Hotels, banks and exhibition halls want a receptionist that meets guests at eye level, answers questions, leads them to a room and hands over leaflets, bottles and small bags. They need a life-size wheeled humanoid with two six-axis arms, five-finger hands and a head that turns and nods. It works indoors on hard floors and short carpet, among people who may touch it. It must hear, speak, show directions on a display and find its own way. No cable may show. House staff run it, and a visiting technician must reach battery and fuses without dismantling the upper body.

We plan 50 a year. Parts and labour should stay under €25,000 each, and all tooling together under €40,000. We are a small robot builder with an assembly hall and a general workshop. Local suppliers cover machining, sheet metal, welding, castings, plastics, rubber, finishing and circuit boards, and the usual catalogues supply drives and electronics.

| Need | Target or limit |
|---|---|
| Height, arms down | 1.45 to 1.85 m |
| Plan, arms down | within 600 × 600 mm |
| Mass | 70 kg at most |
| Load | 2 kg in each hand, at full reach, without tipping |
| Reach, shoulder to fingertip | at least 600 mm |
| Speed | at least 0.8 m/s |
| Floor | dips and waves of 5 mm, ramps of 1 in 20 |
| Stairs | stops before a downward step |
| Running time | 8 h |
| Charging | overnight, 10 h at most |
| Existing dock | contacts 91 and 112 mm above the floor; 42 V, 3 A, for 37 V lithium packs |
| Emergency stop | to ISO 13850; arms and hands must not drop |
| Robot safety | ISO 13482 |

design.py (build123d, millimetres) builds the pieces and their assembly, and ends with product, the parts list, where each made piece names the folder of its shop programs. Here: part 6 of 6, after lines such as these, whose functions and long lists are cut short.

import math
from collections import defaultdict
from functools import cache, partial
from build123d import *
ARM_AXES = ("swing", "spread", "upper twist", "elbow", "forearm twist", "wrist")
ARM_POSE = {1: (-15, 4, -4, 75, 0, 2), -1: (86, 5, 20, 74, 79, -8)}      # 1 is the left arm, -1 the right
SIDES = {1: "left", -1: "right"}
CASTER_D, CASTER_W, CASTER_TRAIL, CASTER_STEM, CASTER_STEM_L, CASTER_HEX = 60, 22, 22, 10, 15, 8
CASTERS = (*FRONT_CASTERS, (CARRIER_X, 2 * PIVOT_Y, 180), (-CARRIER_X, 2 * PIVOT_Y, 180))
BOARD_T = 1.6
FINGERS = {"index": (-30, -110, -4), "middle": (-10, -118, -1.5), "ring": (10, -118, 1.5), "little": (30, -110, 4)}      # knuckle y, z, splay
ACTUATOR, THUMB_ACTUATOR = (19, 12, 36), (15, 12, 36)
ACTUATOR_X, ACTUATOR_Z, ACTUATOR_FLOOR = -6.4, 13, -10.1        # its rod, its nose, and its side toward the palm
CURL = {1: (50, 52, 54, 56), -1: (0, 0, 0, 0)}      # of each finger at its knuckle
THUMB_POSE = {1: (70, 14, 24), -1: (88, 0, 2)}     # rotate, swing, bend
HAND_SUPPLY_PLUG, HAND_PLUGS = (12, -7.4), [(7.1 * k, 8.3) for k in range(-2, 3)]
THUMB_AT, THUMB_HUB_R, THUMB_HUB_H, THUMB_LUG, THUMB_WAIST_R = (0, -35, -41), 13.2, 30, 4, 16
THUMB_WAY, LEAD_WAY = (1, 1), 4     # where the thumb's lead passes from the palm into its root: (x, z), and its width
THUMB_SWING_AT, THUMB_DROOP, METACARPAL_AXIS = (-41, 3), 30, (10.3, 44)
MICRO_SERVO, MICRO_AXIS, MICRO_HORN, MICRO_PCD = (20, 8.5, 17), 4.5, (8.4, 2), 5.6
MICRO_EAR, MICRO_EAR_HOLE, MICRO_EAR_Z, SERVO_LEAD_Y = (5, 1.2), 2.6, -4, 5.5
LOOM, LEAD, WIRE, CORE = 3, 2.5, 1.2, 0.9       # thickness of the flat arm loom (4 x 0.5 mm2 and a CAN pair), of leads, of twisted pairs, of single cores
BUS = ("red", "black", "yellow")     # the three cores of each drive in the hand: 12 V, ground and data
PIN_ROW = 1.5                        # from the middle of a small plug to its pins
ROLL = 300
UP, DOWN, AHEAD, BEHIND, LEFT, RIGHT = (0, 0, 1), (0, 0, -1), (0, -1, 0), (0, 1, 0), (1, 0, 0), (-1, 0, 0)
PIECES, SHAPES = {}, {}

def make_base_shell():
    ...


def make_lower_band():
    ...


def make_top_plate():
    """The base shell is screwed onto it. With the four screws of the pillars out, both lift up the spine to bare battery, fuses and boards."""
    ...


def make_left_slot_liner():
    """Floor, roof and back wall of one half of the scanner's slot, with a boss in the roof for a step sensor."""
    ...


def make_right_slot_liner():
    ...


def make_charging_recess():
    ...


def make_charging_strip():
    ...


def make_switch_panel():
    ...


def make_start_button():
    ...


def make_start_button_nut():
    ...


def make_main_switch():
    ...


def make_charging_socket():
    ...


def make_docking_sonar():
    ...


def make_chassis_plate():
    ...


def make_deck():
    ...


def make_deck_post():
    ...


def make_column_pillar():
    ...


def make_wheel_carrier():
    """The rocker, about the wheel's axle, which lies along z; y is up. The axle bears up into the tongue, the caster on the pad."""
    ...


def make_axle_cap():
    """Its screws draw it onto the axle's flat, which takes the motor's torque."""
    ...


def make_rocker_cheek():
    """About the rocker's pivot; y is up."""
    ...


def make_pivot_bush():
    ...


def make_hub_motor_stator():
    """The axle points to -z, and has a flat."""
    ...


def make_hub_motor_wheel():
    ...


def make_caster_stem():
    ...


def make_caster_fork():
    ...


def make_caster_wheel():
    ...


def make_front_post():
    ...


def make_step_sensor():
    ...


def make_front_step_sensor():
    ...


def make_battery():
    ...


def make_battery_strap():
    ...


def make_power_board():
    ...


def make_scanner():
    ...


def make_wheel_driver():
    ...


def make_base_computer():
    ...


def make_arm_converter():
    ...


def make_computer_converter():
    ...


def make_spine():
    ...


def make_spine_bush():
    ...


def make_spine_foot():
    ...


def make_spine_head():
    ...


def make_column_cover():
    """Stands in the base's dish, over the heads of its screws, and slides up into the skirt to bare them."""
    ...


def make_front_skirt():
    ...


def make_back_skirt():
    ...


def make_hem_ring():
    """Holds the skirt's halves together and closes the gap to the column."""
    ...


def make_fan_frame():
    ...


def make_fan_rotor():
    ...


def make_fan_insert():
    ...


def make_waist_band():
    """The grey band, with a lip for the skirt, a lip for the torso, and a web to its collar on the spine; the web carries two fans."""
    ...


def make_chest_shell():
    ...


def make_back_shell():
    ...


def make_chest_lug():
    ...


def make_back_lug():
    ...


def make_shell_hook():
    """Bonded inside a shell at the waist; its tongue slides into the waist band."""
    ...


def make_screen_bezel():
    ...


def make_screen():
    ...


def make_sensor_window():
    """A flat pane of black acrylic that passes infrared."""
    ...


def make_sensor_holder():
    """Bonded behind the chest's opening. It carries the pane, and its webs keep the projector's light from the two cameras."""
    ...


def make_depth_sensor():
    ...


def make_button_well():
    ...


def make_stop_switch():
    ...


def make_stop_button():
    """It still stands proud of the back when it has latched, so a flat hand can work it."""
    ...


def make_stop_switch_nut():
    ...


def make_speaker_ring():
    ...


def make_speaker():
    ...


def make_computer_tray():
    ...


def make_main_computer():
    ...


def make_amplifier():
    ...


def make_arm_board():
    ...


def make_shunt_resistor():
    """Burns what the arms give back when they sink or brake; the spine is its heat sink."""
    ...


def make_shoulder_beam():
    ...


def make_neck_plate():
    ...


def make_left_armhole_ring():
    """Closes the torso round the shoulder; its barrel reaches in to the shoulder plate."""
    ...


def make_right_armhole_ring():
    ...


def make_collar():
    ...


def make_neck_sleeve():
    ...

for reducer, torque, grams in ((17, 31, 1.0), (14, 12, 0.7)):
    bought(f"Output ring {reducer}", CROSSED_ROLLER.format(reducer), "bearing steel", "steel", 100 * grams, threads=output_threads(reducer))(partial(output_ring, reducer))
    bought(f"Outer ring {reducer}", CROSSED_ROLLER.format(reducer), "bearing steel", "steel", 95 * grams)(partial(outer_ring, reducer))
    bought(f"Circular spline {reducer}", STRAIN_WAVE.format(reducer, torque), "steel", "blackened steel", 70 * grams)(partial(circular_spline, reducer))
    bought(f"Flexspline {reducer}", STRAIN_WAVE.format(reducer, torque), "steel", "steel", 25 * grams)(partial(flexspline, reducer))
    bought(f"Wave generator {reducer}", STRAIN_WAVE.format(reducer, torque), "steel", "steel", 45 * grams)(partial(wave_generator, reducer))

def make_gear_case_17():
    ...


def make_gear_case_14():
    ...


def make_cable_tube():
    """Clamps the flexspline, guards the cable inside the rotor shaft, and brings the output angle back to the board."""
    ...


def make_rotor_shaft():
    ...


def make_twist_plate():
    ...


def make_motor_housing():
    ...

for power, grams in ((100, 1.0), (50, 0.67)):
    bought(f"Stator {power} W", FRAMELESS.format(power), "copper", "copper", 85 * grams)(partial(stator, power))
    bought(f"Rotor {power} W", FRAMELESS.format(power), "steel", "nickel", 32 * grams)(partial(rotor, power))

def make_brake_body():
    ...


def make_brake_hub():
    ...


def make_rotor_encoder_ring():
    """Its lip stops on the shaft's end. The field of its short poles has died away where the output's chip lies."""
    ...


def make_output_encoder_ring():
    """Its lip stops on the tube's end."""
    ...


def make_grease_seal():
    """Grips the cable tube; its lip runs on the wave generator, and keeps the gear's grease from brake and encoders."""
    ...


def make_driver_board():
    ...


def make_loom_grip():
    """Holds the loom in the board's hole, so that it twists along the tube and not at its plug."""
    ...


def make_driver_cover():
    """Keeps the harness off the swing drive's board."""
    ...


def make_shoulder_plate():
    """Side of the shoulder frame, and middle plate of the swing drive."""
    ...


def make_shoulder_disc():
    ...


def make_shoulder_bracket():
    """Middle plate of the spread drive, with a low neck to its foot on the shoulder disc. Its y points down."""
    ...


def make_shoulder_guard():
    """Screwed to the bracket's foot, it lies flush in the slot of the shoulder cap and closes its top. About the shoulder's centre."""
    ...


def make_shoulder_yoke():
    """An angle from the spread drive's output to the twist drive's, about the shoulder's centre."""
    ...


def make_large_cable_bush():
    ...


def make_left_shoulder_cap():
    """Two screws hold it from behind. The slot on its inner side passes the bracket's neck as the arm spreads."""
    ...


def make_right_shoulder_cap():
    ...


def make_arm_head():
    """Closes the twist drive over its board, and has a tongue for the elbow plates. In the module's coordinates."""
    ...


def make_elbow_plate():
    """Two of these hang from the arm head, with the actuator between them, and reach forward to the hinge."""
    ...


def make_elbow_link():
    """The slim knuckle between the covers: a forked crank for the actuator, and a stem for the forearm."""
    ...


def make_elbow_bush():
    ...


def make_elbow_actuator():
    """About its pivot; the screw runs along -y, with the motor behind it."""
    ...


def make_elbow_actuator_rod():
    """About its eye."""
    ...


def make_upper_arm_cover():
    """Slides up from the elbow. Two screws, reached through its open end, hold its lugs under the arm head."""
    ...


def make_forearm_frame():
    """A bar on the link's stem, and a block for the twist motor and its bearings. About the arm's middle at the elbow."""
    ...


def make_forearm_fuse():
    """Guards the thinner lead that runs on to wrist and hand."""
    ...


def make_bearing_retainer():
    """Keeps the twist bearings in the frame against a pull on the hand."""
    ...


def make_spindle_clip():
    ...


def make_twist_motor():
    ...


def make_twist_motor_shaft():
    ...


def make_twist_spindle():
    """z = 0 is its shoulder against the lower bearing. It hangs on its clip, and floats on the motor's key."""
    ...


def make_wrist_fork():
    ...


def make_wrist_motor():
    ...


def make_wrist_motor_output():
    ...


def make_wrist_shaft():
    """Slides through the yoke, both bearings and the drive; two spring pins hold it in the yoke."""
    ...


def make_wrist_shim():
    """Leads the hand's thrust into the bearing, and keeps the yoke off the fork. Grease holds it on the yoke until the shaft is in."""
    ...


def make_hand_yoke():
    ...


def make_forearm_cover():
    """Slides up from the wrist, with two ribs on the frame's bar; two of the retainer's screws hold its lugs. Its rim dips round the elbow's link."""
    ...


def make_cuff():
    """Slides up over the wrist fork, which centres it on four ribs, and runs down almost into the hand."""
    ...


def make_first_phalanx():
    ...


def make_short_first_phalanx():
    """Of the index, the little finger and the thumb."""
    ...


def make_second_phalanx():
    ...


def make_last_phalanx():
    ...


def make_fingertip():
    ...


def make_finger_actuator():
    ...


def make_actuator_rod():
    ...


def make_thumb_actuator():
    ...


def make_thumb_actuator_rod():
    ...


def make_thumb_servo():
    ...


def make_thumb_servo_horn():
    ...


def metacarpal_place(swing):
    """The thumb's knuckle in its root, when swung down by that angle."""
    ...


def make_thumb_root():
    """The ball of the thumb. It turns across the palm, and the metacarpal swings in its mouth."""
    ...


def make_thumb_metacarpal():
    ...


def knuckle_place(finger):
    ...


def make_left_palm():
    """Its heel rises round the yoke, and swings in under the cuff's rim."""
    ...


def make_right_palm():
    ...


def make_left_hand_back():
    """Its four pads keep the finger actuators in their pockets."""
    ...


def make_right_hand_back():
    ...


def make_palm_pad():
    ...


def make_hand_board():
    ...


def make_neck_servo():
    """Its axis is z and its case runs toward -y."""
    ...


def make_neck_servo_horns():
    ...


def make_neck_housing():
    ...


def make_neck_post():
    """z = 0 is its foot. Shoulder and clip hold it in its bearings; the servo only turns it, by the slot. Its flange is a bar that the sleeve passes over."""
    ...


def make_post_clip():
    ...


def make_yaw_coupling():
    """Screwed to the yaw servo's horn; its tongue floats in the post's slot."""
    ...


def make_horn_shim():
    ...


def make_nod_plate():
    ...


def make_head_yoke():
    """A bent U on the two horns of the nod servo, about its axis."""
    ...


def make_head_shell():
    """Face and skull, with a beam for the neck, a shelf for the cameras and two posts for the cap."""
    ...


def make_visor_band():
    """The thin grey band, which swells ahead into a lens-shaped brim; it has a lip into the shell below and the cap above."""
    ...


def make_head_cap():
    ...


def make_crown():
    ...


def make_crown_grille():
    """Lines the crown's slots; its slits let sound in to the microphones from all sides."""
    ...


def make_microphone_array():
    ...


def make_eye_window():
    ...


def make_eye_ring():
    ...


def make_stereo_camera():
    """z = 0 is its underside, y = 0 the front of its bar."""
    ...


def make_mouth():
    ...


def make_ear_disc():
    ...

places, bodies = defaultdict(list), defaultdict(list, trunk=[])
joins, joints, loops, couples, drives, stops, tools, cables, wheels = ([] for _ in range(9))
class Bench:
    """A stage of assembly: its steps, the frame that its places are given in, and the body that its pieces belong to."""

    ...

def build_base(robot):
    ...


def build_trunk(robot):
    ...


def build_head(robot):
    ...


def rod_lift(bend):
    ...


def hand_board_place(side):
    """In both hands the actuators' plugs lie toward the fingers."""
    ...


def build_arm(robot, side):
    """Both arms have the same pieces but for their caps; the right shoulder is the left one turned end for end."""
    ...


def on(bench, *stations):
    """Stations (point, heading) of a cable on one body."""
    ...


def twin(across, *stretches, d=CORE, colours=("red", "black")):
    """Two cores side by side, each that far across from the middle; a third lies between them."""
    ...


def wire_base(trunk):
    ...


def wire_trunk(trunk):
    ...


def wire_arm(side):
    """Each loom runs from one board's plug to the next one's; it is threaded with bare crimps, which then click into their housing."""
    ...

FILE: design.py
def wire_hand(palm, side):
    """Each finger has a plug of its own; the thumb's three drives hang in a chain on the fifth."""
    word, (rotate, swing, _) = SIDES[side], THUMB_POSE[side]
    own = lambda point: (point[0], side * point[1], point[2])
    lay = lambda *stations: on(palm, *[(own(at), own(way)) for at, way in stations])
    board, (thumb_plug, *plugs) = palm.at(hand_board_place(side)), HAND_PLUGS[::-side]
    for finger, at in zip(FINGERS, plugs):
        y = FINGERS[finger][0]      # the outer two leave by their sides, over the ends of the inner two
        aside, tail = (-math.copysign(ACTUATOR[1] / 2, y), -3) if abs(y) > 20 else (0, 0)
        end = tuple((knuckle_place(finger) * Pos(3, aside, ACTUATOR_Z + ACTUATOR[2] + tail)).position)
        twin(palm.way((CORE, 0, 0)), on(board, ((at[0], at[1] - PIN_ROW, BOARD_T + 1.5 * CORE), BEHIND)), lay((end, (0, y, -4) if aside else DOWN)), colours=BUS)
    root = palm.at(Pos(own(THUMB_AT)) * Rot(0, 0, side * (90 - rotate)), f"{word} thumb root")
    bone, (x, z) = root.at(metacarpal_place(swing), f"{word} thumb"), THUMB_WAY
    twin(palm.way((0, 0, CORE)), on(board, ((thumb_plug[0], thumb_plug[1] - PIN_ROW, BOARD_T + CORE), (0, -1, 0.6))), lay(((2, -11, -44), (0, -0.6, 1)), ((x, -18, THUMB_AT[2] + z), (-0.3, -1, 0))),
         on(root, ((x, side * 9, z), (0, -side, 0)), ((x, side * MICRO_SERVO[1] / 2, z), (0, -side, 0))), colours=BUS)
    for y, end in ((-3, (ACTUATOR_X - 1, 3, ACTUATOR_Z + ACTUATOR[2])), (0.5 - SERVO_LEAD_Y, (METACARPAL_AXIS[0] - 1, SERVO_LEAD_Y, METACARPAL_AXIS[1] + MICRO_AXIS))):
        twin(root.way((0, 0, CORE)), on(root, ((MICRO_AXIS - MICRO_SERVO[0], y, 4.5), RIGHT), ((-22, y, 4.5), RIGHT)), on(bone, (end, DOWN)), colours=BUS)


def lay_cables():
    trunk = Bench(Pos(), "trunk")
    wire_base(trunk)
    wire_trunk(trunk)
    for side in SIDES:
        wire_arm(side)


# ================================================================ At work
def arm_at(side, *angles):
    return {f"{SIDES[side]} {axis}": angle - drawn for axis, angle, drawn in zip(ARM_AXES, angles, ARM_POSE[side])}


def hand_at(side, curls, rotate, swing, bend):
    word, stroke = SIDES[side], lambda angle, drawn: round(rod_lift(angle - drawn), 2)
    return {**{f"{word} {finger} finger": stroke(curl, drawn) for finger, curl, drawn in zip(FINGERS, curls, CURL[side])},
            f"{word} thumb rotate": rotate - THUMB_POSE[side][0], f"{word} thumb swing": swing - THUMB_POSE[side][1], f"{word} thumb bend": stroke(bend, THUMB_POSE[side][2])}


def greeting():
    trailing = {f"caster {k} swivel": 90 - turn for k, (_, _, turn) in enumerate(CASTERS, 1)}
    spinning = {f"caster {k} wheel": round(-ROLL / (math.pi * CASTER_D) * 360) for k in range(1, len(CASTERS) + 1)}
    moves = (({**arm_at(-1, 90, 12, -8, 80, 72, 15), **hand_at(-1, (2, 2, 2, 2), 20, 4, 2), "neck yaw": -20, **trailing}, 0.7),
             ({**arm_at(-1, 90, 8, 30, 76, 72, -25), "neck yaw": 0}, 0.7),
             ({"roll": ROLL, **spinning, **arm_at(-1, 35, 6, 8, 50, 0, 0), **arm_at(1, 0, 14, 0, 20, 0, 0), **hand_at(1, (8, 8, 8, 8), 30, 5, 5)}, 1.6),
             ({**hand_at(-1, (45, 48, 50, 52), 45, 15, 25), "right elbow": 38 - ARM_POSE[-1][3], "neck pitch": 20}, 0.8),
             ({"right elbow": 60 - ARM_POSE[-1][3], "neck pitch": 0}, 0.5),
             ({**arm_at(1, 30, 66, -35, 30, -60, -15), **hand_at(1, (2, 75, 78, 80), 30, 10, 20), "neck yaw": 50,
               **arm_at(-1, 5, 10, 0, 25, 0, 0), **hand_at(-1, (15, 15, 15, 15), 45, 8, 10)}, 1.7))
    return [{"move": move, "seconds": seconds} for move, seconds in moves]


if __name__ == "__main__":
    robot = Bench(Pos(), "trunk")
    build_base(robot)
    build_trunk(robot)
    build_head(robot)
    for arm_side in SIDES:
        build_arm(robot, arm_side)
    lay_cables()
    assembly = Compound(children=[
        *[place * make_chassis_plate() for place in places["Chassis plate"]],  # Chassis plate
        *[place * make_front_post() for place in places["Front post"]],  # Front post

        *[place * SHAPES["Screw M6x20"]() for place in places["Screw M6x20"]],  # Screw M6x20
        *[place * make_wheel_carrier() for place in places["Wheel carrier"]],  # Wheel carrier
        *[place * make_pivot_bush() for place in places["Pivot bush"]],  # Pivot bush
        *[place * make_hub_motor_stator() for place in places["Hub motor stator"]],  # Hub motor stator
        *[place * make_hub_motor_wheel() for place in places["Hub motor wheel"]],  # Hub motor wheel
        *[place * make_axle_cap() for place in places["Axle cap"]],  # Axle cap
        *[place * SHAPES["Screw M5x20"]() for place in places["Screw M5x20"]],  # Screw M5x20
        *[place * SHAPES["Pin 12x45"]() for place in places["Pin 12x45"]],  # Pin 12x45
        *[place * make_rocker_cheek() for place in places["Rocker cheek"]],  # Rocker cheek
        *[place * make_deck_post() for place in places["Deck post"]],  # Deck post
        *[place * SHAPES["Screw M6x25"]() for place in places["Screw M6x25"]],  # Screw M6x25
        *[place * make_caster_stem() for place in places["Caster stem"]],  # Caster stem
        *[place * make_caster_fork() for place in places["Caster fork"]],  # Caster fork
        *[place * make_caster_wheel() for place in places["Caster wheel"]],  # Caster wheel
        *[place * SHAPES["Standoff M4x12"]() for place in places["Standoff M4x12"]],  # Standoff M4x12
        *[place * make_lower_band() for place in places["Lower band"]],  # Lower band
        *[place * SHAPES["Button screw M4x10"]() for place in places["Button screw M4x10"]],  # Button screw M4x10
        *[place * make_step_sensor() for place in places["Step sensor"]],  # Step sensor
        *[place * make_charging_recess() for place in places["Charging recess"]],  # Charging recess
        *[place * make_charging_strip() for place in places["Charging strip"]],  # Charging strip
        *[place * make_charging_socket() for place in places["Charging socket"]],  # Charging socket
        *[place * SHAPES["Screw M4x12"]() for place in places["Screw M4x12"]],  # Screw M4x12
        *[place * make_docking_sonar() for place in places["Docking sonar"]],  # Docking sonar
        *[place * make_battery() for place in places["Battery"]],  # Battery
        *[place * make_battery_strap() for place in places["Battery strap"]],  # Battery strap
        *[place * SHAPES["Screw M4x10"]() for place in places["Screw M4x10"]],  # Screw M4x10
        *[place * SHAPES["Standoff M3x8"]() for place in places["Standoff M3x8"]],  # Standoff M3x8
        *[place * make_power_board() for place in places["Power board"]],  # Power board
        *[place * SHAPES["Screw M3x6"]() for place in places["Screw M3x6"]],  # Screw M3x6
        *[place * make_spine_foot() for place in places["Spine foot"]],  # Spine foot
        *[place * make_spine() for place in places["Spine"]],  # Spine
        *[place * make_spine_head() for place in places["Spine head"]],  # Spine head
        *[place * make_spine_bush() for place in places["Spine bush"]],  # Spine bush
        *[place * make_deck() for place in places["Deck"]],  # Deck
        *[place * SHAPES["Screw M8x16"]() for place in places["Screw M8x16"]],  # Screw M8x16
        *[place * make_column_pillar() for place in places["Column pillar"]],  # Column pillar
        *[place * SHAPES["Screw M5x25"]() for place in places["Screw M5x25"]],  # Screw M5x25
        *[place * make_scanner() for place in places["Scanner"]],  # Scanner
        *[place * SHAPES["Screw M3x12"]() for place in places["Screw M3x12"]],  # Screw M3x12
        *[place * make_wheel_driver() for place in places["Wheel driver"]],  # Wheel driver
        *[place * SHAPES["Screw M4x8"]() for place in places["Screw M4x8"]],  # Screw M4x8
        *[place * make_base_computer() for place in places["Base computer"]],  # Base computer
        *[place * make_arm_converter() for place in places["Arm converter"]],  # Arm converter
        *[place * make_computer_converter() for place in places["Computer converter"]],  # Computer converter
        *[place * SHAPES["Screw M6x16"]() for place in places["Screw M6x16"]],  # Screw M6x16
        *[place * make_base_shell() for place in places["Base shell"]],  # Base shell
        *[place * make_top_plate() for place in places["Top plate"]],  # Top plate
        *[place * make_left_slot_liner() for place in places["Left slot liner"]],  # Left slot liner
        *[place * make_front_step_sensor() for place in places["Front step sensor"]],  # Front step sensor
        *[place * make_right_slot_liner() for place in places["Right slot liner"]],  # Right slot liner
        *[place * make_switch_panel() for place in places["Switch panel"]],  # Switch panel
        *[place * make_start_button() for place in places["Start button"]],  # Start button
        *[place * make_start_button_nut() for place in places["Start button nut"]],  # Start button nut
        *[place * make_main_switch() for place in places["Main switch"]],  # Main switch
        *[place * make_column_cover() for place in places["Column cover"]],  # Column cover
        *[place * make_waist_band() for place in places["Waist band"]],  # Waist band
        *[place * make_fan_insert() for place in places["Fan insert"]],  # Fan insert
        *[place * make_front_skirt() for place in places["Front skirt"]],  # Front skirt
        *[place * make_back_skirt() for place in places["Back skirt"]],  # Back skirt
        *[place * make_hem_ring() for place in places["Hem ring"]],  # Hem ring
        *[place * make_fan_frame() for place in places["Fan frame"]],  # Fan frame
        *[place * make_fan_rotor() for place in places["Fan rotor"]],  # Fan rotor
        *[place * SHAPES["Screw M4x20"]() for place in places["Screw M4x20"]],  # Screw M4x20
        *[place * make_computer_tray() for place in places["Computer tray"]],  # Computer tray
        *[place * make_main_computer() for place in places["Main computer"]],  # Main computer
        *[place * SHAPES["Screw M3x5"]() for place in places["Screw M3x5"]],  # Screw M3x5
        *[place * make_amplifier() for place in places["Amplifier"]],  # Amplifier
        *[place * SHAPES["Screw M3x8"]() for place in places["Screw M3x8"]],  # Screw M3x8
        *[place * make_arm_board() for place in places["Arm board"]],  # Arm board
        *[place * make_shunt_resistor() for place in places["Shunt resistor"]],  # Shunt resistor
        *[place * make_shoulder_beam() for place in places["Shoulder beam"]],  # Shoulder beam
        *[place * make_shoulder_plate() for place in places["Shoulder plate"]],  # Shoulder plate
        *[place * SHAPES["Bearing 6802 inner ring"]() for place in places["Bearing 6802 inner ring"]],  # Bearing 6802 inner ring
        *[place * SHAPES["Bearing 6802 outer ring"]() for place in places["Bearing 6802 outer ring"]],  # Bearing 6802 outer ring
        *[place * make_rotor_shaft() for place in places["Rotor shaft"]],  # Rotor shaft
        *[place * SHAPES["Rotor 100 W"]() for place in places["Rotor 100 W"]],  # Rotor 100 W
        *[place * SHAPES["Wave generator 17"]() for place in places["Wave generator 17"]],  # Wave generator 17
        *[place * make_motor_housing() for place in places["Motor housing"]],  # Motor housing
        *[place * SHAPES["Stator 100 W"]() for place in places["Stator 100 W"]],  # Stator 100 W
        *[place * SHAPES["Screw M3x25"]() for place in places["Screw M3x25"]],  # Screw M3x25
        *[place * make_brake_hub() for place in places["Brake hub"]],  # Brake hub
        *[place * make_brake_body() for place in places["Brake body"]],  # Brake body
        *[place * SHAPES["Sunk screw M2.5x12"]() for place in places["Sunk screw M2.5x12"]],  # Sunk screw M2.5x12
        *[place * make_rotor_encoder_ring() for place in places["Rotor encoder ring"]],  # Rotor encoder ring
        *[place * SHAPES["Output ring 17"]() for place in places["Output ring 17"]],  # Output ring 17
        *[place * SHAPES["Outer ring 17"]() for place in places["Outer ring 17"]],  # Outer ring 17
        *[place * SHAPES["Flexspline 17"]() for place in places["Flexspline 17"]],  # Flexspline 17
        *[place * make_cable_tube() for place in places["Cable tube"]],  # Cable tube
        *[place * make_grease_seal() for place in places["Grease seal"]],  # Grease seal
        *[place * make_gear_case_17() for place in places["Gear case 17"]],  # Gear case 17
        *[place * SHAPES["Circular spline 17"]() for place in places["Circular spline 17"]],  # Circular spline 17
        *[place * SHAPES["Screw M3x30"]() for place in places["Screw M3x30"]],  # Screw M3x30
        *[place * make_output_encoder_ring() for place in places["Output encoder ring"]],  # Output encoder ring
        *[place * SHAPES["Standoff M2.5x12"]() for place in places["Standoff M2.5x12"]],  # Standoff M2.5x12
        *[place * make_driver_board() for place in places["Driver board"]],  # Driver board
        *[place * make_loom_grip() for place in places["Loom grip"]],  # Loom grip
        *[place * SHAPES["Standoff M2.5x8"]() for place in places["Standoff M2.5x8"]],  # Standoff M2.5x8
        *[place * make_driver_cover() for place in places["Driver cover"]],  # Driver cover
        *[place * SHAPES["Screw M2.5x6"]() for place in places["Screw M2.5x6"]],  # Screw M2.5x6
        *[place * SHAPES["Screw M5x16"]() for place in places["Screw M5x16"]],  # Screw M5x16
        *[place * make_neck_plate() for place in places["Neck plate"]],  # Neck plate
        *[place * make_neck_servo() for place in places["Neck servo"]],  # Neck servo
        *[place * make_neck_servo_horns() for place in places["Neck servo horns"]],  # Neck servo horns
        *[place * SHAPES["Sunk screw M2.5x10"]() for place in places["Sunk screw M2.5x10"]],  # Sunk screw M2.5x10
        *[place * make_yaw_coupling() for place in places["Yaw coupling"]],  # Yaw coupling
        *[place * SHAPES["Pan screw M2x5"]() for place in places["Pan screw M2x5"]],  # Pan screw M2x5
        *[place * make_neck_housing() for place in places["Neck housing"]],  # Neck housing
        *[place * SHAPES["Bearing 6805 inner ring"]() for place in places["Bearing 6805 inner ring"]],  # Bearing 6805 inner ring
        *[place * SHAPES["Bearing 6805 outer ring"]() for place in places["Bearing 6805 outer ring"]],  # Bearing 6805 outer ring
        *[place * make_neck_post() for place in places["Neck post"]],  # Neck post
        *[place * make_post_clip() for place in places["Post clip"]],  # Post clip
        *[place * SHAPES["Button screw M5x16"]() for place in places["Button screw M5x16"]],  # Button screw M5x16
        *[place * make_left_armhole_ring() for place in places["Left armhole ring"]],  # Left armhole ring
        *[place * SHAPES["Screw M3x10"]() for place in places["Screw M3x10"]],  # Screw M3x10
        *[place * make_right_armhole_ring() for place in places["Right armhole ring"]],  # Right armhole ring
        *[place * make_chest_shell() for place in places["Chest shell"]],  # Chest shell
        *[place * make_chest_lug() for place in places["Chest lug"]],  # Chest lug
        *[place * make_shell_hook() for place in places["Shell hook"]],  # Shell hook
        *[place * make_screen_bezel() for place in places["Screen bezel"]],  # Screen bezel
        *[place * make_screen() for place in places["Screen"]],  # Screen
        *[place * make_sensor_holder() for place in places["Sensor holder"]],  # Sensor holder
        *[place * make_sensor_window() for place in places["Sensor window"]],  # Sensor window
        *[place * make_depth_sensor() for place in places["Depth sensor"]],  # Depth sensor
        *[place * SHAPES["Tapping screw 2.2x6.5"]() for place in places["Tapping screw 2.2x6.5"]],  # Tapping screw 2.2x6.5
        *[place * make_back_shell() for place in places["Back shell"]],  # Back shell
        *[place * make_back_lug() for place in places["Back lug"]],  # Back lug
        *[place * make_button_well() for place in places["Button well"]],  # Button well
        *[place * make_speaker_ring() for place in places["Speaker ring"]],  # Speaker ring
        *[place * make_stop_switch() for place in places["Stop switch"]],  # Stop switch
        *[place * make_stop_button() for place in places["Stop button"]],  # Stop button
        *[place * make_stop_switch_nut() for place in places["Stop switch nut"]],  # Stop switch nut
        *[place * make_speaker() for place in places["Speaker"]],  # Speaker
        *[place * SHAPES["Tapping screw 2.9x9.5"]() for place in places["Tapping screw 2.9x9.5"]],  # Tapping screw 2.9x9.5
        *[place * SHAPES["Button screw M3x8"]() for place in places["Button screw M3x8"]],  # Button screw M3x8
        *[place * make_collar() for place in places["Collar"]],  # Collar
        *[place * make_neck_sleeve() for place in places["Neck sleeve"]],  # Neck sleeve
        *[place * make_nod_plate() for place in places["Nod plate"]],  # Nod plate
        *[place * SHAPES["Sunk screw M2.5x6"]() for place in places["Sunk screw M2.5x6"]],  # Sunk screw M2.5x6
        *[place * make_horn_shim() for place in places["Horn shim"]],  # Horn shim
        *[place * make_head_yoke() for place in places["Head yoke"]],  # Head yoke
        *[place * SHAPES["Screw M2x5"]() for place in places["Screw M2x5"]],  # Screw M2x5
        *[place * make_head_shell() for place in places["Head shell"]],  # Head shell
        *[place * make_stereo_camera() for place in places["Stereo camera"]],  # Stereo camera
        *[place * make_eye_window() for place in places["Eye window"]],  # Eye window
        *[place * make_eye_ring() for place in places["Eye ring"]],  # Eye ring
        *[place * make_mouth() for place in places["Mouth"]],  # Mouth
        *[place * make_ear_disc() for place in places["Ear disc"]],  # Ear disc
        *[place * make_head_cap() for place in places["Head cap"]],  # Head cap
        *[place * make_visor_band() for place in places["Visor band"]],  # Visor band
        *[place * make_microphone_array() for place in places["Microphone array"]],  # Microphone array
        *[place * make_crown() for place in places["Crown"]],  # Crown
        *[place * make_crown_grille() for place in places["Crown grille"]],  # Crown grille
        *[place * SHAPES["Tapping screw 2.9x16"]() for place in places["Tapping screw 2.9x16"]],  # Tapping screw 2.9x16
        *[place * make_shoulder_disc() for place in places["Shoulder disc"]],  # Shoulder disc
        *[place * SHAPES["Sunk screw M4x14"]() for place in places["Sunk screw M4x14"]],  # Sunk screw M4x14
        *[place * SHAPES["Pin 4x12"]() for place in places["Pin 4x12"]],  # Pin 4x12
        *[place * make_large_cable_bush() for place in places["Large cable bush"]],  # Large cable bush
        *[place * make_shoulder_bracket() for place in places["Shoulder bracket"]],  # Shoulder bracket
        *[place * SHAPES["Button screw M5x20"]() for place in places["Button screw M5x20"]],  # Button screw M5x20
        *[place * make_shoulder_guard() for place in places["Shoulder guard"]],  # Shoulder guard
        *[place * make_twist_plate() for place in places["Twist plate"]],  # Twist plate
        *[place * SHAPES["Rotor 50 W"]() for place in places["Rotor 50 W"]],  # Rotor 50 W
        *[place * SHAPES["Wave generator 14"]() for place in places["Wave generator 14"]],  # Wave generator 14
        *[place * SHAPES["Stator 50 W"]() for place in places["Stator 50 W"]],  # Stator 50 W
        *[place * SHAPES["Output ring 14"]() for place in places["Output ring 14"]],  # Output ring 14
        *[place * SHAPES["Outer ring 14"]() for place in places["Outer ring 14"]],  # Outer ring 14
        *[place * SHAPES["Flexspline 14"]() for place in places["Flexspline 14"]],  # Flexspline 14
        *[place * make_gear_case_14() for place in places["Gear case 14"]],  # Gear case 14
        *[place * SHAPES["Circular spline 14"]() for place in places["Circular spline 14"]],  # Circular spline 14
        *[place * make_arm_head() for place in places["Arm head"]],  # Arm head
        *[place * SHAPES["Screw M3x50"]() for place in places["Screw M3x50"]],  # Screw M3x50
        *[place * make_elbow_plate() for place in places["Elbow plate"]],  # Elbow plate
        *[place * SHAPES["Pin 4x10"]() for place in places["Pin 4x10"]],  # Pin 4x10
        *[place * SHAPES["Button screw M4x16"]() for place in places["Button screw M4x16"]],  # Button screw M4x16
        *[place * make_elbow_actuator() for place in places["Elbow actuator"]],  # Elbow actuator
        *[place * make_elbow_actuator_rod() for place in places["Elbow actuator rod"]],  # Elbow actuator rod
        *[place * SHAPES["Pin 6x35"]() for place in places["Pin 6x35"]],  # Pin 6x35
        *[place * make_upper_arm_cover() for place in places["Upper arm cover"]],  # Upper arm cover
        *[place * make_elbow_link() for place in places["Elbow link"]],  # Elbow link
        *[place * make_elbow_bush() for place in places["Elbow bush"]],  # Elbow bush
        *[place * SHAPES["Pin 8x35"]() for place in places["Pin 8x35"]],  # Pin 8x35
        *[place * SHAPES["Pin 6x22"]() for place in places["Pin 6x22"]],  # Pin 6x22
        *[place * make_shoulder_yoke() for place in places["Shoulder yoke"]],  # Shoulder yoke
        *[place * SHAPES["Sunk screw M3x12"]() for place in places["Sunk screw M3x12"]],  # Sunk screw M3x12
        *[place * make_forearm_frame() for place in places["Forearm frame"]],  # Forearm frame
        *[place * make_forearm_fuse() for place in places["Forearm fuse"]],  # Forearm fuse
        *[place * make_twist_motor() for place in places["Twist motor"]],  # Twist motor
        *[place * make_twist_motor_shaft() for place in places["Twist motor shaft"]],  # Twist motor shaft
        *[place * SHAPES["Button screw M2.5x8"]() for place in places["Button screw M2.5x8"]],  # Button screw M2.5x8
        *[place * make_twist_spindle() for place in places["Twist spindle"]],  # Twist spindle
        *[place * make_bearing_retainer() for place in places["Bearing retainer"]],  # Bearing retainer
        *[place * SHAPES["Bearing 6903 inner ring"]() for place in places["Bearing 6903 inner ring"]],  # Bearing 6903 inner ring
        *[place * SHAPES["Bearing 6903 outer ring"]() for place in places["Bearing 6903 outer ring"]],  # Bearing 6903 outer ring
        *[place * make_spindle_clip() for place in places["Spindle clip"]],  # Spindle clip
        *[place * SHAPES["Button screw M4x20"]() for place in places["Button screw M4x20"]],  # Button screw M4x20
        *[place * make_forearm_cover() for place in places["Forearm cover"]],  # Forearm cover
        *[place * SHAPES["Button screw M2.5x10"]() for place in places["Button screw M2.5x10"]],  # Button screw M2.5x10
        *[place * make_wrist_fork() for place in places["Wrist fork"]],  # Wrist fork
        *[place * make_wrist_motor() for place in places["Wrist motor"]],  # Wrist motor
        *[place * make_wrist_motor_output() for place in places["Wrist motor output"]],  # Wrist motor output
        *[place * SHAPES["Sunk screw M3x10"]() for place in places["Sunk screw M3x10"]],  # Sunk screw M3x10
        *[place * SHAPES["Bearing 688 inner ring"]() for place in places["Bearing 688 inner ring"]],  # Bearing 688 inner ring
        *[place * SHAPES["Bearing 688 outer ring"]() for place in places["Bearing 688 outer ring"]],  # Bearing 688 outer ring
        *[place * make_cuff() for place in places["Cuff"]],  # Cuff
        *[place * SHAPES["Sunk screw M2.5x16"]() for place in places["Sunk screw M2.5x16"]],  # Sunk screw M2.5x16
        *[place * make_wrist_shim() for place in places["Wrist shim"]],  # Wrist shim
        *[place * make_left_palm() for place in places["Left palm"]],  # Left palm
        *[place * make_thumb_metacarpal() for place in places["Thumb metacarpal"]],  # Thumb metacarpal
        *[place * make_thumb_servo() for place in places["Thumb servo"]],  # Thumb servo
        *[place * make_thumb_servo_horn() for place in places["Thumb servo horn"]],  # Thumb servo horn
        *[place * make_thumb_actuator() for place in places["Thumb actuator"]],  # Thumb actuator
        *[place * make_thumb_actuator_rod() for place in places["Thumb actuator rod"]],  # Thumb actuator rod
        *[place * make_short_first_phalanx() for place in places["Short first phalanx"]],  # Short first phalanx
        *[place * SHAPES["Pin 2.5x16"]() for place in places["Pin 2.5x16"]],  # Pin 2.5x16
        *[place * make_last_phalanx() for place in places["Last phalanx"]],  # Last phalanx
        *[place * SHAPES["Pin 2.5x12"]() for place in places["Pin 2.5x12"]],  # Pin 2.5x12
        *[place * make_fingertip() for place in places["Fingertip"]],  # Fingertip
        *[place * SHAPES["Pin 2x16"]() for place in places["Pin 2x16"]],  # Pin 2x16
        *[place * make_thumb_root() for place in places["Thumb root"]],  # Thumb root
        *[place * SHAPES["Screw M1.6x4"]() for place in places["Screw M1.6x4"]],  # Screw M1.6x4
        *[place * SHAPES["Pin 2x12"]() for place in places["Pin 2x12"]],  # Pin 2x12
        *[place * SHAPES["Pin 2x10"]() for place in places["Pin 2x10"]],  # Pin 2x10
        *[place * make_finger_actuator() for place in places["Finger actuator"]],  # Finger actuator
        *[place * make_actuator_rod() for place in places["Actuator rod"]],  # Actuator rod
        *[place * make_first_phalanx() for place in places["First phalanx"]],  # First phalanx
        *[place * make_second_phalanx() for place in places["Second phalanx"]],  # Second phalanx
        *[place * SHAPES["Pin 2.5x14"]() for place in places["Pin 2.5x14"]],  # Pin 2.5x14
        *[place * make_hand_board() for place in places["Hand board"]],  # Hand board
        *[place * make_left_hand_back() for place in places["Left hand back"]],  # Left hand back
        *[place * SHAPES["Tapping screw 2.2x9.5"]() for place in places["Tapping screw 2.2x9.5"]],  # Tapping screw 2.2x9.5
        *[place * make_palm_pad() for place in places["Palm pad"]],  # Palm pad
        *[place * make_hand_yoke() for place in places["Hand yoke"]],  # Hand yoke
        *[place * SHAPES["Tapping screw 2.9x13"]() for place in places["Tapping screw 2.9x13"]],  # Tapping screw 2.9x13
        *[place * make_wrist_shaft() for place in places["Wrist shaft"]],  # Wrist shaft
        *[place * SHAPES["Spring pin 2.5x20"]() for place in places["Spring pin 2.5x20"]],  # Spring pin 2.5x20
        *[place * SHAPES["Sunk screw M4x12"]() for place in places["Sunk screw M4x12"]],  # Sunk screw M4x12
        *[place * make_left_shoulder_cap() for place in places["Left shoulder cap"]],  # Left shoulder cap
        *[place * make_right_palm() for place in places["Right palm"]],  # Right palm
        *[place * make_right_hand_back() for place in places["Right hand back"]],  # Right hand back
        *[place * make_right_shoulder_cap() for place in places["Right shoulder cap"]],  # Right shoulder cap
    ])
    product = {
        "name": "Xiaowei reception humanoid",
        "yearly": 50,
        "pieces": {name: facts for name, facts in PIECES.items() if name in places},
        "bodies": dict(bodies),
        "joins": joins,
        "joints": joints,
        "stops": stops,
        "loops": loops,
        "couples": couples,
        "drives": drives,
        "tools": tools,
        "rolls": {"along": AHEAD, "wheels": wheels},
        # Rails
        #   37 V 20 A: battery, fuse F1, main switch, power board; charged at 42 V 3 A from the socket or the docking strips, through F6 and a diode
        #   37 V 15 A: F2 and relay K1 to the wheel driver
        #   24 V 15 A: F3, relay K2 and the arm converter; one 2.5 mm2 pair up the spine to the arm board, whose chopper burns what the arms give back
        #     above 26.5 V in the shunt resistor. The controller keeps each arm under 5 A (7.5 A for a second) and the neck under 1.5 A: 11.5 A in all
        #   24 V 7.5 A: an electronic fuse for each arm on the arm board, which stays open until its supply is switched off; the loom runs from plug to plug: swing, spread, upper twist, elbow
        #   24 V 3 A: the forearm's electronic fuse; forearm twist, wrist and hand board
        #   12 V 3 A: the arm board, for the neck servos;  12 V 3 A: each hand board
        #   19 V 3.5 A and 12 V 6 A: F4 and the computer converter; base computer, scanner and sensors, and up the spine to the main computer
        #   5 V: the main computer's USB
        # Stop button: in the coil circuit of K1 and K2 (yellow pair); it cuts wheels, arms and neck, the four brakes of each arm and the brake of each wheel close, and the wheel
        #   driver shorts its motors; the start button resets it
        # Hub motors with Hall sensors, encoders and brakes: wheel driver, one cable through each axle; the wheel driver is on the base computer's CAN (green)
        # Swing, spread and upper twist motors, their brakes and encoders: the driver board of each joint
        # The arms' CAN bus runs in the looms from hand to hand, where it is terminated; the main computer joins it, and the neck's bus, at the arm board (green)
        # Elbow actuator with its brake, forearm twist and wrist motors: their own drivers, on the loom;  finger actuators and thumb servos: hand board, three cores each or in a chain
        # Screen, depth sensor, stereo camera, eye rings, microphones, amplifier and waist fans: main computer
        # Scanner, four step sensors and docking sonars: base computer, which has Ethernet (blue) to the main computer
        "cables": cables,
        "order": robot.steps,
        "show": greeting(),
        "spec": {"grams": 60000, "volts": 37, "run_hours": 8},
    }
